University labs and small chip start-ups keep asking us for a probe station that fits on an ordinary bench. They measure microwave parts on single dies or on a two-inch (50.8 mm) wafer, and the big stations are too large and too dear for them. So I want a small station worked entirely by hand, with four RF probes and two DC needles round a vacuum chuck, under a USB microscope. Parked, it should fit a patch of bench 460 x 400 mm, and weigh no more than 30 kg so that two people can shift it.

Any point of the wafer must reach the probes, and crossing it should take three turns of a knob at most. The sample needs to turn 30° each way, part from all the tips at once by at least 3 mm, and be loaded without disturbing probes or microscope. The chuck should be flat within 5 µm, isolated from the frame by 1 GΩ, and take a 10 N press at the wafer's edge. Vacuum must hold a die, a wafer and a 15 x 20 mm calibration substrate beside the sample, each switched separately. Users must be able to stand the probes where they like, move each one 10 mm in three directions, set it to 10 µm, and roll the RF ones 10° each way. Keep bench vibration from about 5 Hz upwards away from the tips.

It has to take RF probes with 1.85 mm jacks (two M4 screws 21.5 mm apart, a 4 mm dowel midway), tungsten needles 0.5 x 25 mm at up to 100 V, and a 200 g microscope with a 32 mm barrel that works 30 to 55 mm from the sample. The bench vacuum is 680 mbar absolute, through 1/8 inch hose. We'd make about sixty a year at a middling price. We're a small precision machining shop with two fitters, and there's no money for moulds or press dies.

**Design reasoning**

## Two kinds of motion

Crossing 50.8 mm in three turns needs at least 17 mm a turn. Setting a tip to 10 µm needs well under 1 mm a turn. So the sample gets a coarse stage, and each probe its own fine slides. The press at the wafer's edge puts 10 N × 25 mm = 0.25 N m on whatever carries the chuck. The vacuum gives 1013 − 680 = 333 mbar, or 0.033 N/mm².

| Choice | Taken | Set aside, and why |
|---|---|---|
| Crossing the wafer | Rack and pinion | A screw of 1 mm pitch needs 51 turns |
| Clearing the tips | Lift the chuck, about 3.4 N | Lifting the platen: the plate alone is 4.7 kg, and must rise parallel under six probes |
| Loading | Slide the chuck 110 mm forward | Moving microscope and probes aside loses their settings |
| Holding the probes | Switched magnets on a steel platen | Vacuum feet, 61 × 58 × 0.033 = 117 N, need six more hoses and let go with the pump |
| Sideways knob | At the rear, through a bell crank | On the flank it would end 55 mm from the middle; the next base starts at 70 mm, which leaves 15 mm for fingers |

## Bringing the sample under the tips

The stage has two ball-way slides with ±25.4 mm each. Pinions of 20 teeth, module 0.4, give π × 8 = 25.1 mm a turn. Their knobs are coaxial. Each axis locks by a thumb screw on a blade.

The loading slide runs on two size 7 rails 145 mm long. Drawn out, with stage and probe centred, the wafer's rear edge is 5.6 mm in front of the front RF head, with 48 mm under that probe's arm. The guide blocks sit 84 mm behind the chuck's axis, so at home two ball-ended screws 27 mm in front of it carry the carriage's nose. A sprung taper plunger wedges the carriage against its stop.

The calibration substrate lies behind the wafer, from 26 to 41 mm behind the chuck's axis. A chuck that ended at 34 mm would leave it only 8.6 mm, and the stage alone reaches 25.4 mm. So the chuck ends at 42 mm, with the substrate's vacuum slot at 33.5 mm, and the loading slide has a second catch 16 mm forward: 25.4 + 16 = 41.4 mm. There the taper seats all round a second bush, in a tongue on the stage's table, and the carriage's nose stands on a second pair of pins. The probes' bodies stay 3 mm above the chuck's top, or 0.7 mm when rolled 10°, so the longer chuck passes under them. Drawn out, the substrate's rear 10 mm is still under the front RF head, until the stage is run forward too.

The chuck rises on a 14 mm quill, pushed by an eccentric pin of 2 mm throw. The lever stops 7° past each dead centre, so a press on the raised chuck holds it against its stop. Raised, the quill has about 25 mm in its bush. It is ground to 0.005 mm clearance, so it can tip 0.005/25 × 25 = 5 µm at the wafer's edge.

## Setting a tip to 10 µm

The screws are 3/16-80, or 0.3175 mm a turn. 10 µm is then 11° of knob, or 1.7 mm at the rim of a 17 mm knob. A spring keeps each slide on its screw and loads one thread flank. Its rate is 79 000 × 0.6⁴/(8 × 4.4³ × 24) = 0.63 N/mm. At the top of the Z travel it still pushes (45 − 35.5) × 0.63 = 6 N, against about 3 N for the heaviest arm and head.

The bell crank's arms are both 10.5 mm, so the sideways axis moves as much per turn as the others. Each slide runs on two ball ways 32 mm long, and screws in one cheek take up the play.

RF probes roll on a shaft. The screw works 12.5 mm from its axis: 0.3175/12.5 rad = 1.5° a turn.

## Feet that let go of the platen

Each positioner's base holds four iron shoes with magnets between them. A lever turns four more magnets with or against these. I estimate 100 N locked and 15 N eased, both still to be tested. Eased, the base still resists 15 N × 34 mm = 0.5 N m about its front edge.

## Keeping the chuck electrically alone

A 5 mm PEEK disc and PEEK screws separate the chuck from its hub. In the needle holders' tubes, PTFE at least 0.35 mm thick lies between socket and shield: 100 V/0.35 mm = 0.29 kV/mm. But needles and chuck are bare, and 100 V DC is above the 60 V that IEC 61010-1 lets a hand touch. The model has no cover or interlock yet; one must be added, or the source's current limited, before release.

## Soft feet under a heavy base

The 11 mm steel base weighs 8.6 kg. In aluminium it would weigh 3 kg, and the station would bounce faster on the same pads. Four pads of 16 N/mm under 26 kg sink 4 mm and give √(64 000/26)/2π = 7.9 Hz. They isolate above 1.41 × 7.9 = 11 Hz. Isolation from 5 Hz needs more than 20 mm of sag, too much for pads 33 mm high. So damped coil-spring feet softer than 26 × 9.81/(4 × 20) = 3.2 N/mm must replace the pads; they stand taller, and their sway has to be worked out, and tried with the chuck home and drawn out.

## Pieces for sixty a year

| Pieces | Material | Process, and what it asks |
|---|---|---|
| Base, platen | Mild steel S235 | Laser-cut plate, ground both faces; platen screwed to its supports from below, so those screws don't break its top |
| Stage, slides, arms, heads, supports | Aluminium 6061-T6 | Milled; paired raceway seats cut from one zero |
| Chuck | Stainless 304 | Milled, lapped last |
| Quill, post | Stainless 303 | Turned, ground |
| Fine screws; nuts | Stainless 420; phosphor bronze | Turned; screw tips hardened |
| Stage racks, pinions | 17-4PH against 42CrMo4 | Teeth cut after milling or turning; unlike steels run together |
| Bell crank | Stainless 420 | Milled soft, hardened, ground |
| Microscope's slide | Aluminium A356 | Sand-cast from a simple pattern, with draft; dovetail and ring machined |
| Y lock blade; magnet rotor | Steel DC01; stainless 430 | Laser-cut |
| Insulator; focus knobs | PEEK; acetal | Turned, so no mould |

Bought: ball ways, rails, index plunger, magnets, isolators, toggle valves, fittings, probes, needles, microscope, dowels and screws.

## Order of assembly

1. Feet, valves, manifold and the hoses underneath go on the base, then the stage with racks, knobs and locks.
2. Loading slide, pedestal, quill and chuck follow; then the chuck's hoses and a leak test.
3. Post and side supports are screwed to the platen on the bench, where a key reaches the deep holes. The whole is set on the base's dowels.
4. Positioners are built and preloaded on the bench, complete with their probes or needles, then stood on the platen. Focus mount and microscope come last.

## Verdicts

| Target | Verdict |
|---|---|
| 460 x 400 mm parked | Met: about 412 x 340 over knobs and levers |
| 30 kg | Met: about 26 kg, to be weighed |
| Whole wafer, three turns | Met: ±25.4 mm, 2.0 turns |
| Turn 30° each way | Met: 45° |
| Part from the tips by 3 mm | Met: 4 × cos 7° = 3.97 mm |
| Load without disturbing probes | Met, with the chuck lowered: 3.97 mm under the tips, then 5.6 mm clear of the front RF head |
| Flat within 5 µm; 1 GΩ; 100 V | To be tested; protection from touch still missing |
| 10 N at the edge | Quill play gives 5 µm; total sink to be tested |
| Three vacuum zones | Switching met: a valve for each; holding a die or the substrate is open, and to be tested |
| Substrate beside the sample | Met beside a whole wafer: 41.4 mm reached at the second catch, 41 mm needed |
| Probes stand anywhere | Magnet forces to be tested |
| Probe travel 10 mm, set to 10 µm | Travel met: 12.5 mm; smoothness at 10 µm to be tested |
| Roll 10° each way | Met raised: 15°. Not shown landed: 10° leaves only 0.2 mm under the probe's body, which touches at atan(2.5/13) = 10.9° as drawn; the bought probe's underside must be measured |
| Vibration from 5 Hz | Missed: from 11 Hz |
| Microscope 30 to 55 mm | Met: 25 to 65 mm, with a 32.1 mm bore for the barrel; the focus friction's hold on 200 g to be tested |
| Probe, needle and hose fittings | Met: M4 at 2 × 10.75 = 21.5 mm round a 4 mm dowel, sockets for 0.5 mm needles, 1/8 inch barbs |
| Middling price | Not costed |
| Sixty a year, two fitters | Not shown: hours for 60 × 6 = 360 positioners to be worked out |

The spring feet and the protection from touch aren't in the model that follows, and they hold up its release.

Weak spots:

- The 25 mm ring holds a wafer with π × 25 × 1.2 × 0.033 = 3 N, but the single 1 mm hole holds a die with only 0.03 N, and the substrate's slot gives 4.5 × 0.033 = 0.15 N. Both stay open: the tips' side push has to be set against them, and the openings enlarged if they fall short. The buyer must name the smallest die.
- The stage is coarse, so the last hundredths belong to the probe screws.
- The outer sideways-slide adjusters lie 0.5 mm outside the nut block's flanks, so their key goes in slightly askew; the flanks must be relieved by 0.5 mm.

design.py (build123d, millimetres) builds the pieces and their assembly, and ends with product, the parts list, where each made piece names the folder of its shop programs. Its other words: show: about six seconds of the product at work; beside: lies by the product; carries: the load of its use; yearly: how many are made in a year; spec: the ratings, loads, sizes and flows of such a product; drives: what moves each axis; tools: tool points with their payload; harnesses: wires and cables with their ends, holds and runs, cut to length. Part 1 of 6:

FILE: design.py
"""Compact manual RF/DC probe station: six positioners on a steel platen, round a vacuum chuck under a microscope."""

from functools import cache
from math import acos, asin, ceil, cos, degrees, pi, radians, sin, sqrt, tan

from build123d import *


X, Y, Z = Vector(1, 0, 0), Vector(0, 1, 0), Vector(0, 0, 1)
CUT = Mode.SUBTRACT


def both(size, middle=0):
    return middle - size / 2, middle + size / 2


def polar(r, angle):
    return r * cos(radians(angle)), r * sin(radians(angle))


# ---- Fits and standard parts
RUN = 0.03  # off a running shaft
PRESS = 0.02  # on a pressed shaft
BUSH_PRESS = 0.04  # on a turned bush or plug that only its fit holds
BUSH_RUN = 0.05  # off a shaft in a stout pressed bush, whose bore closes by 0.02
MATCHED = 0.005  # off a shaft that is ground to suit its own bore
GLUE_LINE = 0.06  # on a slot that a piece is glued into
STRETCH = 0.1  # off the bore of a soft cap or a shrunk sleeve
GAP = 0.3  # between sliding plates
PITCH = {2: 0.4, 2.5: 0.45, 3: 0.5, 4: 0.7, 5: 0.8, 6: 1, 10: 1.5}  # ISO 261
CLEAR = {2: 2.4, 2.5: 2.9, 3: 3.4, 4: 4.5, 5: 5.5, 6: 6.6, 10: 11}  # ISO 273
CAP_HEAD = {2: (3.8, 1.5), 2.5: (4.5, 2), 3: (5.5, 2.5), 4: (7, 3), 5: (8.5, 4), 6: (10, 5), 10: (16, 8)}  # ISO 4762: head, key
COUNTERBORE = {2: 4.2, 2.5: 5, 3: 6, 4: 8, 5: 10, 6: 11, 10: 18}
SUNK = {2: 2.2, 2.5: 2.7, 3: 3.2, 4: 4.3, 6: 6.5}  # a counterbore that just hides the head
SMALL_PIN_D = 2.5  # ISO 2338
E_CLIP_GROOVE_D, E_CLIP_GROOVE_W = 2.3, 0.65  # DIN 6799
E_CLIP_D, E_CLIP_T, E_CLIP_MOUTH = 6, 0.6, 1.94  # DIN 6799
BALL_D, RACE_H = 2.5, 3  # of a ball way
RACE_FACE, RACE_BACK, WAY_GAP = 0.6, 2.4, 1.2  # from the balls' centres
CAGE_STOP_L, CAGE_END = 1, 1.5  # the stop in each end of a way, and the cage beyond its last ball
DOVETAIL = 60
GIB_T, GIB_ROOM = 2, 2.1  # along its screws
GIB_NOTCH_W, GIB_SCREW_L = 4.4, 8
FLAT, FLAT_L = 0.2, 6  # off a shaft, under a knob's set screw
BACKLASH = 0.04
WAVE_T, WAVE_SQUEEZE = 0.5, 0.2  # a wave washer, and what its wave adds
LIGHT_KNURL, SEAT_KNURL, RIBS = (0.12, 1.2), (0.08, 0.5), (0.4, 0.8)  # depth and width of a groove

# ---- Frame
AXIS_Y = -40  # chuck and microscope
BASE_W, BASE_FRONT, BASE_REAR, BASE_R = 360, -165, 115, 7
BASE_TOP, BASE_T = 46, 11
BASE_UNDER = BASE_TOP - BASE_T
BASE_THREAD_L = 7.5
BASE_BREAK = 0.3  # on the open edges of the underside, where hands lift the station
BASE_PLATES = {"maker": ((0, -150), (80, 25)), "address": ((-126, -143), (61, 39))}  # middle, size
FOOT_D, FOOT_RIM = 80, 6
# The pads are drawn under the station's weight, which sinks them 4 mm: 8 Hz upright, with the cups' rims clear of the bench up to 2.5 g.
FOOT_WALL, FOOT_WEB, PAD_D = 4, 6, 70
HONEYCOMB_CELL, HONEYCOMB_RINGS = 10, ((13, 30), (22.5, 0), (26, 30))  # radius and first angle of six cells
FEET = [(x, y) for y in (-100, 55) for x in both(170)]
PLATEN_FRONT, PLATEN_REAR, PLATEN_R = -167, 112, 4
PLATEN_TOP, PLATEN_T = 170, 9
PLATEN_UNDER = PLATEN_TOP - PLATEN_T
OPENING_W, OPENING_REAR, OPENING_R = 162, 43, 5.5
PLATEN_SCREWS_Y, PLATEN_SEAT, PLATEN_THREAD_L = (-115, -25, 85), 150, 6.2
SUPPORT_X, SUPPORT_T = 169, 20
SUPPORT_TOE, SUPPORT_NOSE, SUPPORT_NOSE_H = 50, -160, 2
SUPPORT_SCREWS_Y, SUPPORT_THREAD_L = (62, 96), 14
SUPPORT_DOWELS_Y, SUPPORT_DOWEL, DOWEL_DEPTH = (73, 106), (4, 16), 9
SUPPORT_SCREWS = [(side * SUPPORT_X, y) for side in (-1, 1) for y in SUPPORT_SCREWS_Y]
SUPPORT_DOWELS = [(side * SUPPORT_X, y) for side in (-1, 1) for y in SUPPORT_DOWELS_Y]
KEY_POCKET = (22, 50, 16)  # width, height, depth

# ---- Vacuum
VALVE_X, VALVE_FIRST_Y, VALVE_PITCH = 159.5, -142, 31
VALVES = [(VALVE_X, VALVE_FIRST_Y + VALVE_PITCH * k) for k in range(3)]
VALVE_W, VALVE_TURN, VALVE_SEAT, VALVE_RECESS_D = 16, 45, 5, 24
VALVE_THREAD, VALVE_NECK_D, VALVE_NECK_TOP = (12, 0.75), 12.5, 8
VALVE_NUT_D, VALVE_NUT_FLATS, VALVE_NUT_H = 17, 14, 3.5
VALVE_PIVOT, VALVE_SWING, TOGGLE_L, TOGGLE_BALL_R = 6, 15, 17, 3
VALVE_PORTS = (-15.5, -24)  # outlet and inlet, under the base's top
FEED_FIRST_X, FEED_Y, FEED_PITCH = -40, 104, 12  # behind the loading bed's reach
FEED_THROUGHS = [(FEED_FIRST_X + FEED_PITCH * k, FEED_Y) for k in range(len(VALVES))]
MANIFOLD_AT, MANIFOLD = (140, 102), (44, 20, 18)
GALLERY_Y, GALLERY_L, GALLERY_D, BRANCH_D = -2, 37, 4.2, 4.15
MANIFOLD_PORTS_X, MANIFOLD_INLET_X = (-7, 3, 13), -2
MANIFOLD_SCREWS = [(x, 5) for x in both(34)]
BARB_L, BARB_HEX, BARB_THREAD_L, BARB_BORE = 9, 3, 4, 1.3

# ---- Stage: from the chuck's axis, on the base's top
STAGE_TRAVEL = 50.8
STAGE_W, STAGE_FRONT, STAGE_REAR = 130, -57.5, 46.5
STAGE_MID = (STAGE_FRONT + STAGE_REAR) / 2
BED_TOP, BED_END = 8, 100
BED_FLOOR, BED_WING_REAR, SADDLE_RIB_W = 2, -18, 5.5
SADDLE_FLOOR, TABLE_TOP, TABLE_AHEAD = 15, 22, 3
STAGE_X_WAY, STAGE_X_WAY_Z = 42, 5.2
STAGE_Y_WAY, STAGE_Y_WAY_Z = 52, 18.6
STAGE_X_RACE, STAGE_Y_RACE = (128, 10, 7.5), (100, 8, 6)  # length, balls and their pitch
BED_SCREWS = [(x, y) for x in (-50, 25) for y in (-30, 20)]
X_STOP, Y_STOP, STOP_PIN, STOP_SLOT_DEPTH = (-10, 0), (-30, -8), (4, 10), 4
# The raceways go in dry. Set screws push one X raceway against the balls; the Y way's cheek is pushed against them, and screwed tight.
# A wicking compound, drawn in behind the raceways from the slots' ends, then keeps them from creeping.
PRELOAD_FIRST_X, PRELOAD_PITCH, PRELOAD_SCREW = -45, 25, (3, 6)
X_PRELOADS = [(PRELOAD_FIRST_X + PRELOAD_PITCH * k, STAGE_MID - STAGE_X_WAY - RACE_BACK, STAGE_X_WAY_Z) for k in range(4)]
STAGE_CHEEK_SCREWS = [(-60, STAGE_MID + y) for y in (-42.5, 0, 42.5)]
TABLE_PLUG_AT, TABLE_PLUG = (-40, -51), (5, 5)
TABLE_HOLES = [(-29, -51), (29, -51), (-39, 36), (39, 36)]
SIDE_SCREW_Z, SIDE_THREAD_L = 12, 7  # in the saddle's sides
COAX_X, COAX_Y = 70.5, -25
STAGE_MODULE, STAGE_TEETH = 0.4, 20  # 25.1 mm a turn
PINION_R = STAGE_MODULE * STAGE_TEETH / 2
INNER_SHAFT_D, OUTER_SHAFT_D = 3.5, 7
RACK_T = 4
X_RACK_FRONT, X_RACK_START = -40, 40
X_RACK_SCREWS = [(x, -35) for x in (45, 70, 95)]
Y_RACK_LEFT, Y_RACK_SPAN = 39, (-55, 8)
Y_RACK_SCREWS = [(44.5, y) for y in (-48.5, -23.5, 1.5)]
BRACKET_W, BRACKET_END, BRACKET_POST = 28, 95, 78
BRACKET_STEP, BRACKET_SHELF = 21.5, 18  # under the Y pinion, and over the X rack
BRACKET_SCREWS_Y = both(20, COAX_Y)
BRIDGE_START, BRIDGE_UNDER, BRIDGE_TOP = COAX_X - OUTER_SHAFT_D, 27, 31.5
BRIDGE_SCREWS = [(85, y) for y in both(12, COAX_Y)]
X_PINION_TOP, Y_PINION_TOP = BED_TOP + 0.2, BRIDGE_UNDER - 0.1
Y_KNOB_D, Y_KNOB_H, Y_KNOB_RIDGES = 45, 11, 90
X_KNOB_D, X_KNOB_H, X_KNOB_NECK, X_KNOB_RIDGES = 34, 14.5, 3.5, 68
KNOB_THREAD_R, KNOB_SCREW_L = 12, 8
THRUST_T = 0.5  # PTFE washers, so that one knob does not drag the other
Y_KNOB_Z = BRIDGE_TOP + THRUST_T
Y_KNOB_TOP = Y_KNOB_Z + Y_KNOB_H
X_KNOB_Z = Y_KNOB_TOP + THRUST_T
X_KNOB_SCREW_Z, Y_KNOB_SCREW_Z = X_KNOB_Z + X_KNOB_H / 2, Y_KNOB_Z + Y_KNOB_H / 2
X_PINION_FLAT, Y_PINION_FLAT = both(FLAT_L, X_KNOB_SCREW_Z), both(FLAT_L, Y_KNOB_SCREW_Z)
X_LOCK, Y_LOCK, LOCK_SCREW_L = (COAX_X, -68.5), (-72, -12.5), 35
X_BLADE_START, X_BLADE_FRONT, X_BLADE_TOP, X_BLADE_T = 37, -71, 12, 2
X_BLADE_LEG, X_BLADE_SCREWS, X_BLADE_SCREW_Z = STAGE_FRONT - 3, (45, 92), 4.5
X_JAW_FRONT, X_JAW_UNDER, X_JAW_SIDE = -83, 2, 2 * COAX_X - STAGE_W / 2
X_JAW_THROAT, X_JAW_ROOF, X_ANVIL_END = -73.5, 13.5, -65
X_JAW_SCREWS_Y, X_JAW_SUNK = (-53, -44), 4
Y_BLADE, Y_BLADE_T = ((-80, -42), (-45, 19)), 1.5
Y_BLADE_SCREWS = [(-46, y) for y in (-38, -13, 12)]
Y_JAW_SPAN, Y_JAW_BACK, Y_JAW_TOP = (-21, 8), -89, 33
Y_JAW_THROAT, Y_JAW_ROOF = -82.5, 27
Y_JAW_SCREWS_Y, Y_JAW_SUNK = (-14, 1), 5
JAW_BEVEL = 2

# ---- Loading slide, lift and chuck, in the stage's frame
LOAD_TRAVEL = 110  # brings the whole wafer out in front of the south head, with 48 of headroom under its arm
LOAD_W, LOAD_WALL, LOAD_BED_TOP = 72, 2, 25
LOAD_BED_T = LOAD_BED_TOP - TABLE_TOP
LOAD_BED_SCREWS = [(x, y) for x in both(24) for y in both(70)]
RAIL_X, RAIL_FRONT = 25, -42.5
RAIL_L, RAIL_W, RAIL_H, RAIL_SUNK = 145, 7, 4.8, 2.3  # size 7 miniature rail guide
RAIL_Y, GUIDE_Y = RAIL_FRONT + RAIL_L / 2, 84
LOAD_STOP_Y, LOAD_STOP_PIN = GUIDE_Y, (5, 14)
GUIDE_L, GUIDE_W, GUIDE_H = 30.8, 17, 8  # its long block
RAIL_PITCH, RAIL_SCREWS = 15, 10
RAIL_HOLES_Y = [RAIL_PITCH * (k - (RAIL_SCREWS - 1) / 2) for k in range(RAIL_SCREWS)]
RAIL_SCREW_PLACES = [(side * RAIL_X, RAIL_Y + y) for side in (-1, 1) for y in RAIL_HOLES_Y]
GUIDE_HOLES = [(x, y) for x in both(12) for y in both(13)]
GUIDE_SCREWS = [(side * RAIL_X + x, GUIDE_Y + y) for side in (-1, 1) for x, y in GUIDE_HOLES]
CARRIAGE_T, CARRIAGE_FRONT, CARRIAGE_REAR = 5, -33, 100
CARRIAGE_TAB_W, CARRIAGE_TAB_END = 21, -59
CARRIAGE_UNDER = LOAD_BED_TOP + GUIDE_H
CARRIAGE_TOP = CARRIAGE_UNDER + CARRIAGE_T
# At home two ball-ended screws ride up on hardened pins. They are set to lift the carriage's nose 0.05, so that the chuck stands between
# them and the guide blocks, and overhangs only while it is loaded.
RESTS, REST_PIN, REST_SCREW = [(x, -27) for x in both(26)], (5, 10), (4, 6, 0.8)  # the screw's thread, its length and its ball's height
PLUNGER_Y, PLUNGER_HEX_H, PLUNGER_TOP = -50, 5, 27
PLUNGER_THREAD, PLUNGER_L = (10, 1), 15
PLUNGER_PIN_D, PLUNGER_COLLAR, PLUNGER_STROKE = 5, (-10, -8), 5
# The index bush stands a little behind the plunger. The sprung taper bears on its front wall only, and wedges the carriage against its
# stop with about 18 N; the plunger has stroke in reserve for wear.
TAPER_ANGLE, TAPER_L, PLUNGER_RESERVE = 10, 4.5, 1.5
TAPER_TIP_R = (PLUNGER_PIN_D - RUN) / 2 - TAPER_L * tan(radians(TAPER_ANGLE))
INDEX_BUSH_D, INDEX_BUSH_L, INDEX_OFFSET = 8, 6, 0.2
INDEX_BUSH_AT = (0, PLUNGER_Y + INDEX_OFFSET, TABLE_TOP)
# A second catch, further forward, brings the calibration substrate under the tips. The taper has no stop to push against there, and sinks
# 1.1 deeper, until its bush holds it all round.
SITE_STEP = 16
SITE_BUSH_AT, TABLE_TAB_END = (0, PLUNGER_Y - SITE_STEP, TABLE_TOP), -73
SITE_RESTS, LOAD_BED_FRONT = [(x, y - SITE_STEP) for x, y in RESTS], -47.5
FLANGE_W, FLANGE_TOP, FLANGE_SUNK = 44, 52, 6.5
FLANGE_SCREWS = [(x, y) for x in both(33) for y in both(22)]
COLUMN_D, COLUMN_TOP = 28, 74
LIFT, OVER_CENTRE = 4, 7  # the lift pin stops so many degrees past its dead centres
CAM_Z, CAM_D, CAM_KEEPER_X, CAM_KEEPER_L = 45, 10, -18.5, 12
CAM_HEAD_D, CAM_HEAD_L = 12, 8
CAM_PIN_D, CAM_PIN_L, CAM_PIN_DEPTH = 3, 12, 6
KEEPER_GROOVE = both(SMALL_PIN_D + 0.1, FLANGE_W / 2 + CAM_KEEPER_X)
LIFT_LEVER_X, LIFT_LEVER_D, LIFT_BALL_D = -26, 5, 8
LIFT_SEAT_D, LIFT_SEAT, LIFT_SEAT_RIDGES = 4, (-4, CAM_HEAD_D / 2), 10  # of the lever in its shaft
LIFT_LEVER_L = (CAM_Z - CARRIAGE_TOP - LIFT_BALL_D / 2) / sin(radians(OVER_CENTRE))
QUILL_D, SPIGOT_D = 14, 8
QUILL_VENT_D = 2  # through the carriage, so that the room under the quill breathes
# The honed bush slides into the pedestal and is bonded, so that its bore keeps its size.
QUILL_BUSH_D, BUSH_WINDOW_D = 18, 10.5  # the lift shaft passes the window
LIFT_FACE = CAM_Z + LIFT / 2 * cos(radians(OVER_CENTRE)) + CAM_PIN_D / 2
# An arm on the quill forks round an upright pin. A ball plunger in one prong holds the other against the pin with 8 N, so that the quill
# has no free turn under 0.19 N m; hoses and lift pin give about 0.03.
LIFT_GUIDE, LIFT_GUIDE_Y, LIFT_GUIDE_FOOT = (6, 53), 24, 40
GUIDE_LUG = (15, FLANGE_W / 2, 9), (5, LIFT_GUIDE_Y + 7, 4)  # on the pedestal's flange
QUILL_ARM_W, QUILL_ARM_T, QUILL_ARM_FRONT, QUILL_ARM_END = 25, 6, -10.5, 30
QUILL_ARM_Z = COLUMN_TOP + GAP + LIFT + QUILL_ARM_T / 2
ARM_EAR_W, ARM_EAR_END, ARM_PINCH_Y = 10, -20, -16
ARM_PLUNGER, FORK_ROOT = (4, 9.5, 0.5), 19.5  # thread, length and the ball's height as fitted
# A spring on the guide pin adds 2 to 6 N to the chuck's 3.4 N of weight. It keeps the quill on the lift pin, and on one side of its bush.
RETURN_WASHER, RETURN_SPRING_L = (6.2, 12, 0.5), 6
RETURN_SPRING_D, RETURN_SPRING_COILS, RETURN_SPRING_FREE = 8, 3.5, 12.5
RETURN_SPRING_Z = QUILL_ARM_Z + QUILL_ARM_T / 2 + RETURN_WASHER[2]
GUIDE_CLIP, GUIDE_CLIP_Z = (5, 11, 0.7, 4.11), RETURN_SPRING_Z + RETURN_SPRING_L  # DIN 6799: groove, outside, thickness, mouth
CAM_END = (FLANGE_W - QUILL_D) / 2 - GAP
HUB_D, HUB_Z, INSULATOR_Z = 32, 84.5, 93
HUB_H = INSULATOR_Z - HUB_Z
CHUCK_TURN = 90
TURN_PIN_Y, TURN_PIN_Z, TURN_PIN_L, TURN_POCKET = -3.5, 90.5, 10, (9.3, 16.5)  # the pocket's reach at its sides and its middle
TURN_PIN_THREAD_L, TURN_PIN_ACCESS = 3.5, 2.8  # the pin is screwed in and out through a hole in the hub's rim
TURN_PIN_TURN = 120  # from +y to the front left, where a screwdriver reaches it
TURN_PIN_WAY = Vector(*polar(1, 90 + TURN_PIN_TURN))
LOCK_PAD_D, LOCK_PAD_L = 3.2, 3  # lies between the handle's tip and the spigot, and does not turn with the handle
HANDLE_THREAD_END = SPIGOT_D / 2 + LOCK_PAD_L - 1  # from the hub's axis
HANDLE_Z, HANDLE_ANGLE, HANDLE_THREAD, HANDLE_THREAD_L = 88.5, -55, (4, PITCH[4]), 13
HANDLE_WAY = Vector(*polar(1, HANDLE_ANGLE))
HANDLE_D, HANDLE_L = 5, 35
GRIP_D, GRIP_L = 7, 12
CHUCK_Z, CHUCK_TOP = 98, 108
CHUCK_W, CHUCK_REAR, CHUCK_RING_D = 52, 42, 25  # for a 50.8 mm wafer, with a 15 x 20 substrate behind it
CHUCK_SCREWS, HUB_SUNK, CHUCK_THREAD_L = [polar(11, 30 + 120 * k) for k in range(3)], 3, 6.5
CHUCK_HOLES, CHUCK_HOLE_D = [(0, 0), (-7.5, 10), (0, 33.5)], 1  # centre, ring, and the substrate site, which the second catch brings in reach
CHUCK_GROOVE, SITE_GROOVE_L = (1.2, 0.4), 4  # width and depth
CHUCK_PORT_Z = (CHUCK_Z + CHUCK_TOP) / 2
CHUCK_PORTS = [(0.3 - CHUCK_W / 2, y, CHUCK_PORT_Z) for _, y in CHUCK_HOLES]  # spot faces in the left side
BIAS_SOCKET_AT, BIAS_SOCKET = (CHUCK_W / 2, 18, CHUCK_PORT_Z), (2, 10)  # a 2 mm banana plug earths or biases the wafer's back

# ---- Positioner: x toward the probe, from the middle of its slides, on the platen's top
SIDE_REACH, FAR_REACH, FAR_OFFSET = 144, 146, 97.5
POSITIONER_PLACES = {  # x, y, heading
    "east": (SIDE_REACH, AXIS_Y + 1, 180),
    "west": (-SIDE_REACH, AXIS_Y - 2, 0),
    "south": (FAR_REACH + 0.5, AXIS_Y - FAR_OFFSET, 180),
    "north": (-FAR_REACH - 0.5, AXIS_Y + FAR_OFFSET, 0),
    "front DC": (-126.5, -134, 45),
    "rear DC": (130.5, 67, 226.5),
}
TRAVEL, BACK_TRAVEL = 12.5, 4

# Magnetic base. Four iron shoes are north and south by turns, from the block magnets between them. On, the rotor adds a like pole over each
# shoe, and the flux closes through the shoes' lands and the platen with about 100 N. A quarter turn brings unlike poles. The discs have less
# than half the blocks' flux, so about 15 N remain: the base slides under a finger, but holds 0.5 N m about its front edge, five times the
# overhang of a cranked arm. Near both ends each disc lies wholly over its shoe and gives no torque; the wave washer holds the lever there
# with about 1.5 N, and a PTFE washer takes that thrust and the magnets' pull.
SOLE_REAR, SOLE_FRONT, SOLE_W, SOLE_TOP = -27, 34, 58, 4.5
SPACER_REAR, DECK_UNDER, DECK_TOP = -22, 7, 12.5
ROTOR_D, ROTOR_T = 44, 2
ROTOR_Z = (SOLE_TOP + DECK_UNDER - ROTOR_T) / 2  # clear of sole and deck
ROTOR_WASHER = (4.3, 9)
ROTOR_PIN, ROTOR_PIN_Z, ROTOR_BORE, WASHER_SEAT_D = (4, 10), 2, 4.1, 10
LEVER_L, LEVER_W, LEVER_SWING = 44.5, 5, 45
LEVER_KNOB_D, LEVER_KNOB_SPAN = 9.5, (-2, 8.5)
LEVER_PIN_L, LEVER_SLOT_END = 8, -LEVER_W / 2 - 0.1
MAGNET_D, MAGNET_T, MAGNET_R, MAGNET_SUNK = 6, 2, 13.5, 0.55
MAGNETS = [(MAGNET_R, 0), (0, MAGNET_R), (-MAGNET_R, 0), (0, -MAGNET_R)]
SOLE_MAGNET, AIR_GAP = (14, 4, 2), 0.3
SOLE_FLOOR, SOLE_RELIEF = 1, (28, 0.1)  # the floor covers the magnets; its middle is relieved, so that the base can't rock
SHOE_RADII, SHOE_PLAY = both(SOLE_MAGNET[0], MAGNET_R), 0.1
SHOE_UNDER = SOLE_FLOOR + GLUE_LINE / 2
SHOE_TOP = ROTOR_Z + MAGNET_SUNK - MAGNET_T - AIR_GAP
LAND_R, LAND_W, LAND_L = 16.5, 2.8, 16
TRACK_D, ROTOR_BOSS_D = 42, 12

# Screws and springs. Each screw's flat tip pushes a ball in its slide or tilt lever, or the Y slide's crank, and a spring keeps the two together.
SCREW_D, SCREW_CORE_D, SCREW_LEAD = 4.76, 4.45, 25.4 / 80  # 3/16-80 UNS
SHORT_SCREW_L, Z_SCREW_L, LONG_SCREW_L = 28.5, 31.5, 44.5
OVERRUN = 0.5  # what a slide can still move when its screw's shank has met the nut: a forced knob spares ball, crank and roller
SPIGOT, SPIGOT_RIDGES = (4, 4), 10  # in the knob
NOSE_D, NOSE_LAND = 4, 0.4  # the nose is hardened and its tip ground flat; the land lies behind the clip
KNOB_D, KNOB_H, KNOB_RIDGES = 17, 6, 36
NUT_D, NUT_L, NUT_SUNK, NUT_SCREW_L = 7, 5, 3, 3
NUT_LOCK_AT, NUT_SPOT_D = 3, 4  # the set screw from the nut's inner end, and the spot face on which its drill starts
SCREW_HOLE, SHANK_D, THREAD_RELIEF = 5.6, 5.4, (4.3, 1.2)  # the relief's diameter and width
THRUST_BALL_D, BALL_PROUD = 3, 1
SPRING_D, SPRING_WIRE, SPRING_COILS, SPRING_BORE = 5, 0.6, 24, 5.4
SPRING_L, SPRING_FREE = 27, 45  # 6 to 17 N over the travels; the heaviest arm weighs 2.9 N with its head
LUG_W, LUG_T, LUG_GROOVE_W = 7, 4, 10
BORE_PLUG_D, BORE_PLUG_L, PULLER_THREAD = 5.5, 3.5, 3  # shuts the X or Z spring in, once its slide is built

# Slides. The raceways lie like keys in seats with closed ends, where the balls keep them. Each cheek has a lip that bears outward in a groove of
# its carrier. One cheek locates the slide; three screws in the other press its raceway on the balls with about 90 N, and are set from outside.
SLIDE_W, SEAM = 40, 0.3
HALF = SLIDE_W / 2
WAY, SLIDE_RACE = 10, (32, 6, 4)  # from the middle; the raceway's length, its balls and their pitch
KEYSEAT_D, KEYSEAT_W = 6, RACE_H + MATCHED  # the cutter that leaves a seat's ends, and its width for a thumb fit
LIP_OUT, LIP_GROOVE_W, LIP_GROOVE_DEPTH = 13.5, 3.2, 0.7
LIP_H = LIP_GROOVE_DEPTH - 0.2  # clear of the groove's floor, so that the cheek seats on its screwed face alone
ADJUSTER, ADJUSTERS, ADJUSTER_KEY_HOLE = (2.5, 6), (-10.5, 0, 10.5), 2  # along the way
CHEEK_SCREW_Y, CHEEK_SCREWS_Z = 16, (18.5, 38.5)
X_CHEEK_SCREWS = [(x, y) for y in both(2 * CHEEK_SCREW_Y) for x in both(14)]
Y_CHEEK_SCREWS = [(x, y) for x in both(2 * CHEEK_SCREW_Y) for y in both(31)]
SMALL_THREAD_L = 6  # of blind M2.5 holes

X_BED_TOP, X_CEILING, X_SCREW_Z = 19.5, 26, 22
X_WAY_Z, X_GROOVE_FLOOR, X_LUG_FRONT = 22.7, 18.5, HALF - BORE_PLUG_L - SPRING_L
X_BED_SCREWS, X_BED_SUNK = [(x, y) for x in both(32) for y in both(49)], 3
X_BLOCK_REAR, X_BLOCK_W, X_BLOCK_TOP, X_BLOCK_FLAT = -34, 28, 27.5, 10
X_BLOCK_FACE = -HALF - BACK_TRAVEL
X_BLOCK_SCREWS = [(y, 16) for y in both(19)]

Y_FLOOR, Y_WAY_Z, Y_SCREW_Z = 36, 39, 45.5
Y_BLOCK_REAR, Y_BLOCK_W, Y_BLOCK_FLAT = -30, 20, 9
Y_BLOCK_UNDER, Y_BLOCK_TOP = 28, 50.5
Y_BLOCK_SCREWS = [(y, 32) for y in both(10)]
Y_SPRING_X, Y_SPRING_Z = -0.5, 31
PLUG_L, PLUG_HEAD_D, PLUG_HEAD_H = 3, 8.8, 0.8
GUIDE_D, GUIDE_LEAD_IN, GUIDE_HOLE = 2, 0.4, 2.6
Y_LUG, Y_LUG_W, Y_LUG_UNDER = HALF - PLUG_L - SPRING_L, 4.5, 28.8
Y_GROOVE_W, Y_GROOVE_Z, Y_GROOVE_END = 6, 30.5, Y_LUG + TRAVEL / 2  # to the middle of its round floor and end
CRANK_X, CRANK_Y, CRANK_Z = 4.5, 9.5, 42.2
CRANK_ARM, CRANK_T = 10.5, 4.2
CRANK_HUB_R, CRANK_NOSE_R, CRANK_EYE_R = 3, 2, 2.5
CRANK_WEB = (-0.3, 0), (-0.3, -CRANK_ARM), (1, -CRANK_ARM - 1), (CRANK_ARM + 1.2, -1.2), (CRANK_ARM, 2), (0, 2)
CRANK_PIN_D, CRANK_PIN_L, CRANK_PIN_Z = 3, 16, 29.8  # the longest pin ends 0.3 under the body
CRANK_SLEEVE_D = 4  # on the pin; it carries the crank clear of the Y rail
ROLLER_BORE, ROLLER_D, ROLLER_W = 3, 7, 3  # bearing 683
ROLLER_Z, ROLLER_SEAT, ROLLER_SHOULDER_D = 46.7, ROLLER_BORE + 0.005, 4.2  # an m5 seat
# From a screw's tip to the back of its clip, which meets the nut at the end of the travel and keeps the screw in
CLIP_AT = NUT_SUNK - BALL_PROUD
# The Y screw's nut runs on as a snout, whose reamed end guides the screw's nose next to the crank
SNOUT_D, SNOUT_GUIDE_L = 6.4, 4
SNOUT_L = CRANK_X - CRANK_NOSE_R - TRAVEL / 2 - CLIP_AT + HALF + NUT_SUNK
SNOUT_THREAD_L = SNOUT_L - SNOUT_GUIDE_L - 0.6
# From the tip to the thread, and to the shank that meets the nut at the other end of the travel
SHORT_THREAD = CLIP_AT + NOSE_LAND, CLIP_AT + NUT_L + TRAVEL
LONG_THREAD = CLIP_AT + SNOUT_L - SNOUT_THREAD_L + TRAVEL + OVERRUN, CLIP_AT + SNOUT_L + NUT_L + TRAVEL

BODY_REAR, BODY_UNDER, BODY_TOP = -19.5, 42, 51.5
LEG_REAR, LEG_FRONT, LEG_UNDER, KNEE_R = 26, 35, 14, 5.5
BODY_POCKET_R = 4.25
BODY_POCKETS = [  # x, y and roof of the rooms for the screw with its clip, the crank and the roller
    ((BODY_REAR - 5, 11), both(TRAVEL + SNOUT_D + 2 * OVERRUN), Y_SCREW_Z + SNOUT_D / 2 + GAP),
    ((CRANK_X - 6.5, HALF), (-WAY - OVERRUN, HALF - 1), CRANK_Z + CRANK_T + 0.2),
    ((CRANK_X + 4, HALF), (-WAY - OVERRUN, CRANK_Y + ROLLER_D / 2), ROLLER_Z + ROLLER_W + GAP),
]
BODY_SCREWS = [(-4.8, y) for y in both(26)]
LEG_PLUGS, LEG_THREAD_L = [((LEG_REAR + LEG_FRONT) / 2, z) for z in (18, 46.5)], 5.5
LEAD_CLIP_W, LEAD_CLIP_T, LEAD_CLIP_RISE, LEAD_CLIP_BORE = 8, 1.6, 7.5, 2.4  # on a DC positioner, in place of an upper leg plug
EARTH_SCREW = (-11, 46.5)  # for a ground lead; none is fitted
TYPE_PLATE_X, TYPE_PLATE, SERIAL_RECESS = -2.5, (21, 32), ((-18, -14.5), both(20))

Z_WAY_X, Z_SPRING_X = 38.5, 38
Z_SCREW_X, Z_MID = Z_WAY_X, (LEG_UNDER + BODY_TOP) / 2
PLATE_BACK, PLATE_FRONT, PLATE_UNDER = 42, 49, 13
PLATE_T, DC_PLATE_BEVEL = PLATE_FRONT - PLATE_BACK, 6
Z_LUG_TOP = BODY_TOP - NUT_SUNK
Z_LUG_UNDER = Z_LUG_TOP - LUG_T
Z_BLOCK_W, Z_BLOCK_TOP = 26, 66
Z_BLOCK_NOSE, Z_NOSE_W, Z_NOSE_R = 44.5, 15, 8
Z_BLOCK_UNDER = BODY_TOP + TRAVEL - BACK_TRAVEL
Z_BLOCK_SCREWS, Z_BLOCK_SEAT, Z_MIDDLE_SCREW = [(30, y) for y in both(16)], 62, (30.5, 0, 61)
HANGING_HOLE, X_BLOCK_HOLE, Z_BLOCK_HOLE = (2.5, 4.5), (-29.5, 16), (30, 63.5)  # the blocks hang by these in the anodising bath

# ---- RF arms, in the positioner's frame
ARM_UNDER, ARM_TOP = 28, 38
ARM_BACK, ARM_NECK, ARM_CRANK = HALF - 1, 9, (74, 93)  # the cranked arm's edges, and where it narrows
ARM_SCREW_Z, ARM_THREAD_L = (ARM_UNDER + ARM_TOP) / 2, 7.2
# Arms and DC brackets have the same flange, and are screwed to the slide from the front
ARM_FLANGE_W, ARM_FLANGE_UNDER, ARM_FLANGE_FACE = 26, 20, PLATE_FRONT + 6
ARM_SCREWS = [(y, 24.5) for y in both(19)]

# ---- Tilt head and RF probe: x toward the chuck's axis, which is 0, from the platen's top
HEAD_REACH, HEAD_W, HEAD_SCREW_Y = 79, 42, 12
DROP_FACE, DROP_SHOULDER, DROP_DOVETAIL_W = -72, 26, 24
TILT_BACK, TILT_FACE, TILT_NOSE = -76, -66, -49.5
TILT_UNDER, TILT_PLATE_TOP = -10, 30
TILT_GIB_Z, TILT_GIB_SCREWS = (TILT_UNDER + DROP_SHOULDER) / 2, (2.5, (-12, 0, 12))  # from the plate's back, and along the gib
HEAD_KEEPER_Z = 10  # a screw through the dovetail carries the head, even with its gib loose; the Z knob alone sets the height
HOUSING_W, HOUSING_TOP, HOUSING_EAVE = 33, 28, 16
HOUSING_SCREWS = [(y, 19.5) for y in both(12)]
TILT = 15
TILT_Z, TILT_POCKET = -3.5, -54
TILT_LEVER_W, TILT_LEVER_H, TILT_SPRING_SEAT = 10.8, 17, 1
TILT_LEVER_HEEL, TILT_LEVER_WAIST = (4, TILT_Z - 4.3), TILT_Z + 7
TILT_SCREW_X, TILT_SCREW_Z = -57.5, 9
TILT_BALL_Y = TILT_LEVER_W / 2 + BALL_PROUD - THRUST_BALL_D / 2
TILT_FEED = [(TILT_SCREW_Z - TILT_Z) * sin(radians(angle)) + TILT_BALL_Y * (1 - cos(radians(angle))) for angle in both(2 * TILT)]
TILT_THREAD = CLIP_AT + NOSE_LAND, round((HOUSING_W - TILT_LEVER_W) / 2 - BALL_PROUD + TILT_FEED[1], 1)
TILT_SIDES = (1, 1, -1, -1)  # the side of each head that has the knob
TILT_TAIL_D, TILT_SEAT_D, TILT_JOURNAL_D, TILT_SEAT_RIDGES = 4, 5, 6, 12
# A wave washer between housing and lever draws the rocker against a shim on the housing's nose, so that the probe has no play.
TILT_WASHER, TILT_SHIM = (6.2, 9.5), (6.05, 12, 0.2)  # the shim is DIN 988
TILT_SEATS = [(TILT_FACE + 1, TILT_POCKET - WAVE_T), (TILT_NOSE + TILT_SHIM[2], -43)]  # of lever and rocker on their shaft
TILT_SPRING_L = TILT_SPRING_SEAT + HOUSING_W / 2 - PLUG_L
TILT_SPRING_FREE, TILT_SPRING_COILS = 24, 12  # 8 to 17 N
ROCKER_UNDER, ROCKER_TOP, ROCKER_CROWN_W = -12, 8, 14
ROCKER_HEEL, ROCKER_TOE = -41, -28
PROBE_SEAT, PROBE_W, PROBE_FLANGE_T = -6, 34, 3
PROBE_HOLES_X, PROBE_SCREW_Y, PROBE_DOWEL = -35, 10.75, (4, 10)  # three-hole probe mount: two M4 and a dowel
PROBE_BODY_W, PROBE_SHOULDER, PROBE_NOSE, PROBE_NOSE_W = 26, -20, -10, 7
JACK_AT, JACK_ANGLE, JACK_D, JACK_L = (-15.5, 0, -9.5), 50, 7, 13  # 1.85 mm jack, M7 x 0.75
TIP_X, TIP_Z = -2.5, BASE_TOP + CHUCK_TOP + 0.5 - PLATEN_TOP

# ---- Needle holder: its bracket in the positioner's frame, the rest along the tube from the trunnion
TRUNNION_X, TRUNNION_Z = 70, 32
TRUNNION_D, TRUNNION_NECK = 6, (4, 4.3)  # the lock screw's nylon tip bears in the neck and keeps the trunnion in
NEEDLE_LOCK_L = 10  # its collar stays 2 clear of the bracket
NEEDLE_SPOT_D, NEEDLE_SPOT_Z = 5, TRUNNION_Z + 6.2  # the spot face under that collar, on which the drill starts
DC_BRACKET_W, DC_SLOPE = 12, 30
DC_FOOT_SPAN, DC_THROAT = (ARM_FLANGE_UNDER, 35), (59, 29)
DC_BROW, DC_NOSE, DC_CHIN = (-11, 6.5), 13, (-3, -5.5)  # from the trunnion, along and square to the slope
PINCH_SCREW_X, PINCH_SCREW_SEAT, PINCH_SLIT_W = 8, 4, 0.8
NEEDLE_PITCHES = (33, 30)
CLAMP_HEEL, CLAMP_SHOULDER, CLAMP_NOTCH = (-4, -14), 2, (5, -9)
CLAMP_END, CLAMP_OUTER, CLAMP_SPAN = 25, -25, (-3, 6.5)
TUBE_Y, TUBE_Z = -22, 3
TUBE_D, TUBE_BORE, TUBE_L = 2.5, 1.9, 112
# Liner and socket slide in with play; a short ring crimp near each end of the tube then squeezes the liner onto the socket.
LINER_D, LINER_BORE, LINER_L = 1.8, 0.96, TUBE_L + 1
CRIMPS, CRIMP_L, CRIMP_RAMP, CRIMP_BORE = (3, TUBE_L - 3), 1.5, 0.3, 1.6
TUBE_SCREW, TUBE_SCREW_SEAT = (19, -15), 4.5
TUBE_SLIT_L, TUBE_SLIT = 12, (TUBE_Z - 0.8, TUBE_Z - 0.2)
NEEDLE_D, NEEDLE_L = 0.5, 25
SOCKET_D, SOCKET_L = 0.9, TUBE_L + 2
SOCKET_LIP, SOCKET_SLIT = (NEEDLE_D - 0.05, 1), (0.15, 3)  # width and length; each finger presses with 0.9 N
SOCKET_DEPTH = 15  # the needle stands on a wire that is soldered into the socket and takes the landing force
# Liner and socket stand out of the tube's rear in steps, and the core stops short, which leaves a solder cup for the lead's conductor.
# A sleeve covers the cup. A ferrule is slid over both and soldered to tube and braid: it carries the screen across, and takes the lead's pull.
LINER_TAIL, SOCKET_TAIL, CUP_DEPTH, CUP_SLEEVE_D = 1.5, 5.5, 3, 1.5
FERRULE_D, FERRULE_BORE, FERRULE_L, FERRULE_LAP = 3, 2.6, 16, 4
BOOT_L, BOOT_LAP, BOOT_GRIP = 20, 5, 17
FLAG_X, FLAG_W, FLAG_T = -7.5, 12, 0.3  # folded round the tube
FLAG_LENGTHS, FLAG_TURNS = (10.5, 22), (180, 25)  # from upright

# ---- Microscope stand
POST_Y, POST_D, POST_FOOT, POST_TOP = 103.5, 32, 222, 330
POST_THREAD_L, POST_SCREW_SEAT, POST_LOCK_Z = 18, POST_FOOT - 15, 290
POST_BLOCK_FRONT = 86
POST_BLOCK_SCREWS = [(x, y) for x in both(34) for y in (92, 106)]
FOCUS_W, FOCUS_FRONT, FOCUS_UNDER, FOCUS_TOP = 47, 66, 260, 336
FOCUS_Y, FOCUS_Z = 81.5, 280.5
FOCUS_SHAFT_D, FOCUS_SHAFT_GRIP = 6, 16  # and how far it enters a knob
FOCUS_MODULE, FOCUS_TEETH, FOCUS_RANGE = 0.5, 16, (-25, 15)
FOCUS_PITCH_LINE = FOCUS_Y - FOCUS_MODULE * FOCUS_TEETH / 2
FOCUS_STOP, FOCUS_STOP_Y, FOCUS_STOP_Z, FOCUS_STOP_FLOOR = (3, 12), 69.5, 310, 67
FOCUS_STOP_SPAN = (FOCUS_STOP_Z - FOCUS_RANGE[1] - FOCUS_STOP[0] / 2, FOCUS_STOP_Z - FOCUS_RANGE[0] + FOCUS_STOP[0] / 2)
FOCUS_GIB_Z, FOCUS_PLAY = (FOCUS_UNDER + FOCUS_TOP) / 2, 0.03
FOCUS_GIB_SCREWS = (3, (-30, 0, 30))  # from the body's front, and along the gib
FOCUS_HUB_X, FOCUS_HUB_D, FOCUS_SCREW_Z = 36.5, 20, 5
FOCUS_KNOB_D, FOCUS_RIM = 48, (8.5, 24.5)
FOCUS_FLUTES = (36, 4, 0.6)
FOCUS_FLATS = [both(FLAT_L, side * (FOCUS_HUB_X + FOCUS_SCREW_Z)) for side in (-1, 1)]
FOCUS_WASHER, NYLON_T = (6.4, 12), 1.6
SLEEVE_D, SLEEVE_L = 14, FOCUS_HUB_X - GAP - FOCUS_W / 2
SLEEVE_SEAT_D, SLEEVE_SEAT_L = 10, 10
COLLAR_D, COLLAR_HOLES = 18, (2.5, 1.4, 4)  # the holes' diameter, depth and distance from the body
COLLAR_SPOKES = [Vector(*polar(1, 45 + 90 * k)) for k in range(4)]
COLLAR_THREAD, COLLAR_THREAD_L, COLLAR_THREAD_DEPTH, COLLAR_SCREW = (12, 1), 7, 8.7, (3, 3)
SLIDE_RIB, SLIDE_FLOOR, SLIDE_BACK = 54, 62.5, 71.5
SLIDE_TOP, SLIDE_SHOULDER = 351, (289, 296)
SLIDE_INNER_W, SLIDE_OUTER_W, SLIDE_NECK = 28, 34, 22
DRAFT, CAST_STOCK, CAST_FILLET = 1.1, 2, 2  # sand-cast
FOCUS_RACK_W, RACK_FOOT_W, RACK_FOOT_T = 8, 21, 2
FOCUS_RACK_SPAN, FOCUS_RACK_SCREWS_Z = (262, SLIDE_TOP), (277, 303, 329)
RACK_SCREWS, RACK_SCREW_SUNK = [(0, 62.1, z) for z in FOCUS_RACK_SCREWS_Z], 1.1  # as deep as the draft needs
RING_D, RING_BORE, RING_UNDER, RING_TOP = 62, 50, 259, 274
RING_SCREW_Z = (RING_UNDER + RING_TOP) / 2
ARM_WEB_TOP, ADAPTER_T = 265.5, 2.5
BARREL_D, SCOPE_Z, SCOPE_HEAD_H = 32, RING_TOP + ADAPTER_T, 24.5
DIAL_SPAN, DIAL_WINDOW, DIAL_BORE, DIAL_TICKS = (-44, -22), (165, 245), 24, 36
POLARISER_SPAN, HOOD_END = (-66.5, -57.5), -72.5
RELIEF_R, RELIEF_ANGLE, RELIEF_HEADING, RELIEF_RIBS = 18, 105, 60, 7

# ---- Leads and hoses: their ways and free lengths
HOSE_D, CLIP_W, CLIP_L, CLIP_MOUTH, CLIP_DROP, CLIP_LANES = 3.2, 20, 6, 2.2, 5, (6, 0, -6)  # 1/8 inch hose
HOSE_CLIP_PLACES = [(143, 0, 90), (98, -28, 155), (0, 22, 125)]  # x, y, heading
VALVE_HOSE_LENGTHS = [((143, 91), (111, 91), (82, 91)), ((130, 114, 106), (100, 112, 98), (75, 108, 93))]  # from hold to hold
CHUCK_HOSE_LENGTHS = (375, 368, 358)  # enough for the stage, the loading slide and the chuck's turn all at their ends
LEAD_D, LEAD_LENGTHS, LEAD_SLEEVE_L, LEAD_PLUG_W, LEAD_TAIL_D = 2.2, (1500, 770), 22, 6, 3.5
LEAD_PLUG_PLACES = [(-91, -118, BASE_TOP, 106), (172, 0, PLATEN_TOP, 180)]  # x, y, z, heading
LEAD_DROPS = [[(-104, -148, 236), (-115, -172, 230), (-125, -185, 208), (-134, -186, 171), (-141, -180, 129), (-138, -177, 90)], []]

LEAD_HANKS = [
    [
        (-115, -171, 62), (-75, -125, 58), (-128, -76, 57), (-189, -130, 57), (-132, -172, 56), (-90, -135, 55), (-127, -97, 54), (-172, -145, 54),
        (-132, -184, 53), (-89, -133, 53), (-138, -82, 51), (-185, -120, 51), (-137, -180, 50), (-84, -105, 48), (-130, -52, 48), (-177, -112, 48),
        (-126, -166, 48), (-88, -131, 49)
    ],
    [
        (134, 86, 231), (190, 25, 225), (162, 2, 229), (90, 42, 241), (130, 76, 232), (203, 22, 212), (176, 0, 205), (99, 42, 239), (135, 70, 232),
        (200, 24, 200), (184, 0, 174)
    ],
]
USB_LENGTH, USB_WAY = 420, [(18, -8, 304), (24, 8, 279), (31, 35, 246), (38, 75, 205), (39, 116, 172), (27, 128, 120), (18, 134, 45), (32, 138, 8)]
USB_PLUG_AT, USB_GRIP, USB_SHELL = (65, 138), (24, 16, 8), (12, 12, 4.5)  # USB 2.0 type A, on the bench behind the base
PLATEN_EARTH, EARTH_LENGTH, EARTH_WAY = (79, 86), 252, [(45, 96, 172), (32, 114, 171), (18, 128, 130), (2, 135, 40), (-12, 138, 8)]
EARTH_PLUG_AT, BANANA_GRIP, BANANA_PIN = (-40, 138), (8, 26), (4, 19)  # 4 mm banana plug, beside it


# ================================================================ Features
def seat(at, out=Z):
    """A place whose z points along out."""
    return Location(Plane(origin=at, z_dir=out))


def level(points, z):
    return [(x, y, z) for x, y in points]


def upright(x, points):
    return [(x, y, z) for y, z in points]


def outline(*corners):
    """A polygon through corners (u, v) or (u, v, radius)."""
    area = sum(a[0] * b[1] - b[0] * a[1] for a, b in zip(corners, corners[1:] + corners[:1]))
    with BuildSketch() as sketch:
        Polygon(*[c[:2] for c in corners[:: 1 if area > 0 else -1]], align=None)
        for u, v, radius in (c for c in corners if len(c) == 3 and c[2]):
            fillet(sketch.vertices().sort_by_distance((u, v, 0))[0], radius)
    return sketch.sketch


def mirrored(*corners):
    """An outline from its half at positive u."""
    return outline(*corners, *[(-c[0], *c[1:]) for c in corners[::-1]])


def oblong(us, vs, radius=0):
    return outline((us[0], vs[0], radius), (us[1], vs[0], radius), (us[1], vs[1], radius), (us[0], vs[1], radius))


def slot(at, length, width, angle=0):
    with BuildSketch() as sketch:
        with Locations(at):
            SlotOverall(length, width, rotation=angle)
    return sketch.sketch


def prism(axis, span, sketch, mode=Mode.ADD):
    """Extrudes a sketch along an axis; it is drawn in y, z for "x", in x, z for "y" and in x, y for "z"."""
    low, high = sorted(span)
    plane = {"x": Plane.YZ.offset(low), "y": Plane.XZ.offset(-high), "z": Plane.XY.offset(low)}[axis]
    extrude(plane * sketch, amount=high - low, dir=plane.z_dir, mode=mode)


def block(xs, ys, zs, mode=Mode.ADD):
    with Locations((min(xs), min(ys), min(zs))):
        Box(*(abs(b - a) for a, b in (xs, ys, zs)), align=Align.MIN, mode=mode)


def rod(at, along, d, length, mode=Mode.ADD):
    with Locations(seat(at, along)):
        Cylinder(d / 2, length, align=(Align.CENTER, Align.CENTER, Align.MIN), mode=mode)


def turned(*profile, mode=Mode.ADD):
    """Revolves corners (r, z) about z."""
    revolve(Plane.XZ * outline(*profile), Axis.Z, mode=mode)


def drill(places, along, d, depth):
    with Locations(*[seat(at, along) for at in places]):
        Cylinder(d / 2, depth, align=(Align.CENTER, Align.CENTER, Align.MIN), mode=CUT)


def tap(places, along, d, depth):
    """Blind threads, drilled two pitches deeper."""
    drill(places, along, d, depth)
    drill(places, along, d - PITCH[d], depth + 2 * PITCH[d])


def pin_seat(places, along, d, depth):
    """Reamed under size, for pressed ISO 2338 dowels."""
    drill(places, along, d - PRESS, depth)


def ball_seat(at, along):
    """A thrust ball is pressed in until it bears on the drill's cone of 140 degrees."""
    r, slope = (THRUST_BALL_D - PRESS) / 2, radians(20)
    cone = r * tan(slope)
    straight = THRUST_BALL_D / 2 * (1 + 1 / cos(slope)) - BALL_PROUD - cone
    drill([at], along, 2 * r, straight)
    with Locations(seat(Vector(at) + along * straight, along)):
        Cone(r, 0, cone, align=(Align.CENTER, Align.CENTER, Align.MIN), mode=CUT)


def counterbore(places, along, d, depth, sunk=None):
    drill(places, along, CLEAR[d], depth)
    drill(places, along, COUNTERBORE[d], sunk or SUNK[d])


def countersink(places, along, d, depth, sunk=0):
    """For ISO 10642 screws."""
    drill(places, along, CLEAR[d], depth)
    with Locations(*[seat(at, along) for at in places]):
        Cone(1.12 * d + sunk, d / 2, 0.62 * d + sunk, align=(Align.CENTER, Align.CENTER, Align.MIN), mode=CUT)


def hexagon(flats, zs, mode=Mode.ADD):
    prism("z", zs, outline(*[polar(flats / sqrt(3), 60 * k) for k in range(6)]), mode)


def knurl(d, zs, count, depth=0.3, width=0.6):
    """A straight knurl about z."""
    with BuildSketch() as grooves:
        with PolarLocations(d / 2, count):
            Polygon((-depth, 0), (0, -width / 2), (depth, 0), (0, width / 2))
    prism("z", zs, grooves.sketch, CUT)


def flutes(d, zs, count, cutter, depth):
    with BuildSketch() as grooves:
        with PolarLocations(d / 2 + cutter / 2 - depth, count):
            Circle(cutter / 2)
    prism("z", zs, grooves.sketch, CUT)


def gear(module, teeth):
    """Involute teeth of 20 degrees, one of them on +x."""
    pitch_r = module * teeth / 2
    base_r, root_r, tip_r = pitch_r * cos(radians(20)), pitch_r - 1.25 * module, pitch_r + module
    unrolled = lambda r: tan(acos(base_r / r)) - acos(base_r / r)
    half = lambda r: degrees((pi * module / 2 - BACKLASH) / (2 * pitch_r) + unrolled(pitch_r) - unrolled(r))
    with BuildSketch() as sketch:
        with BuildLine():
            for middle in (360 * k / teeth for k in range(teeth)):
                for side in (-1, 1):
                    Line(polar(root_r, middle + side * half(base_r)), polar(base_r, middle + side * half(base_r)))
                    ThreePointArc(*[polar(r, middle + side * half(r)) for r in (base_r, pitch_r, tip_r)])
                ThreePointArc(*[polar(tip_r, middle + side * half(tip_r)) for side in (-1, 0, 1)])
                ThreePointArc(*[polar(root_r, middle + a) for a in (half(base_r), 180 / teeth, 360 / teeth - half(base_r))])
        make_face()
    return sketch.sketch


def rack(module, span, gap_at):
    """Corners (along, above the pitch line) of a rack's teeth, with a gap at gap_at."""
    pitch, lean = pi * module, tan(radians(20))
    tip, root = pitch / 4 + module * lean, pitch / 4 - 1.25 * module * lean
    gaps = [g for g in (gap_at + k * pitch for k in range(-99, 100)) if span[0] + pitch / 2 < g < span[1] - pitch / 2]
    flanks = [(-tip, module), (-root, -1.25 * module), (root, -1.25 * module), (tip, module)]
    return [(span[0], module), *[(g + s, h) for g in gaps for s, h in flanks], (span[1], module)]


def race_seat(centre):
    return both(RACE_H + GLUE_LINE, centre)


def tongue_slots(way, middle=0):
    """Where the raceways lie in the two flanks of a tongue."""
    return [(middle + side * (way - RACE_BACK), middle + side * way) for side in (-1, 1)]


def keyseats(axis, level, tongue, middle=0, angle=0):
    """The closed seats of a positioner's raceways: in both flanks of a tongue, or in the cheek on the positive side."""
    reach = KEYSEAT_D / 2 - RACE_BACK
    for across in both(2 * (WAY + reach)) if tongue else [WAY - reach]:
        at = (across, middle) if angle else (middle, across)
        prism(axis, both(KEYSEAT_W, level), slot(at, SLIDE_RACE[0] + KEYSEAT_D, KEYSEAT_D, angle), CUT)


def lip_grooves():
    return [(side * (LIP_OUT - LIP_GROOVE_W), side * LIP_OUT) for side in (-1, 1)]


def spring_bore(mouth, along):
    """Open at its mouth, where the spring goes in and a plug follows."""
    drill([mouth], along, SPRING_BORE, BORE_PLUG_L + SPRING_L)
    drill([mouth], along, BORE_PLUG_D, BORE_PLUG_L + 0.5)


def channel(way, middle=0, depth=WAY_GAP):
    return middle - way - depth, middle + way + depth


def spread(depth):
    """How far a dovetail's flank leans out over a depth."""
    return depth / tan(radians(DOVETAIL))


def gib(depth, length, screw_depth, screws):
    """Along z, with the dovetail's neck at the origin and its flank leaning to +x; the screws' tips stand in notches in its back."""
    floor = GIB_T + spread(screw_depth)
    with BuildPart() as strip:
        prism("z", both(length), outline((0, 0), (GIB_T, 0), (GIB_T + spread(depth), depth), (spread(depth), depth)))
        for z in screws:
            prism("y", (0, depth), oblong((floor, floor + depth), both(GIB_NOTCH_W, z), 1), CUT)
    return strip.part


def gib_screw_seats(screw_depth, screws):
    return [seat((GIB_T + spread(screw_depth) + GIB_SCREW_L, screw_depth, z), X) for z in screws]


# ================================================================ Standard parts
def shank(d, length):
    return (0, -length), (0.38 * d, -length), (d / 2, 0.12 * d - length)


@cache
def cap_screw(d, length):
    head, key = CAP_HEAD[d]
    with BuildPart() as screw:
        turned(*shank(d, length), (d / 2, 0), (head / 2, 0), (head / 2, 0.9 * d), (head / 2 - 0.09 * d, d), (0, d))
        hexagon(key, (0.45 * d, d), CUT)
    return screw.part


@cache
def sunk_screw(d, length):
    with BuildPart() as screw:
        turned(*shank(d, length), (d / 2, -0.62 * d), (1.12 * d, 0), (0, 0))
        hexagon(0.65 * d, (-0.44 * d, 0), CUT)
    return screw.part


@cache
def button_screw(d, length):
    with BuildPart() as screw:
        turned(*shank(d, length), (d / 2, 0), (0.95 * d, 0), (0.95 * d, 0.08 * d), (0.72 * d, 0.42 * d, 0.9 * d), (0.39 * d, 0.55 * d), (0, 0.55 * d))
        hexagon(0.62 * d, (0.22 * d, d), CUT)
    return screw.part


@cache
def set_screw(d, length):
    with BuildPart() as screw:
        turned(*shank(d, length), (d / 2, 0), (0, 0))
        hexagon(d / 2, (-0.39 * length, 0), CUT)
    return screw.part


@cache
def ball_ended_screw(d, length, proud):
    """The ball's tip is the origin."""
    with BuildPart() as screw:
        turned((0, proud), (0.38 * d, proud), (d / 2, proud + 0.12 * d), (d / 2, length), (0, length))
        with Locations((0, 0, BALL_D / 2)):
            Sphere(BALL_D / 2)
        hexagon(d / 2, (length - d / 2, length), CUT)
    return screw.part


@cache
def dowel(d, length):
    with BuildPart() as pin:
        rod((0, 0, 0), Z, d, length)
        chamfer(pin.edges().filter_by(GeomType.CIRCLE), d / 10)
    return pin.part


@cache
def pull_dowel(d, length):
    """A screw in its outer end draws it out for service."""
    plain = dowel(d, length)
    with BuildPart() as pin:
        add(plain)
        drill([(0, 0, length)], -Z, d / 2, d)
    return pin.part


@cache
def ring(bore, d, height):
    with BuildPart() as washer:
        with BuildSketch():
            Circle(d / 2)
            Circle(bore / 2, mode=CUT)
        extrude(amount=height)
    return washer.part
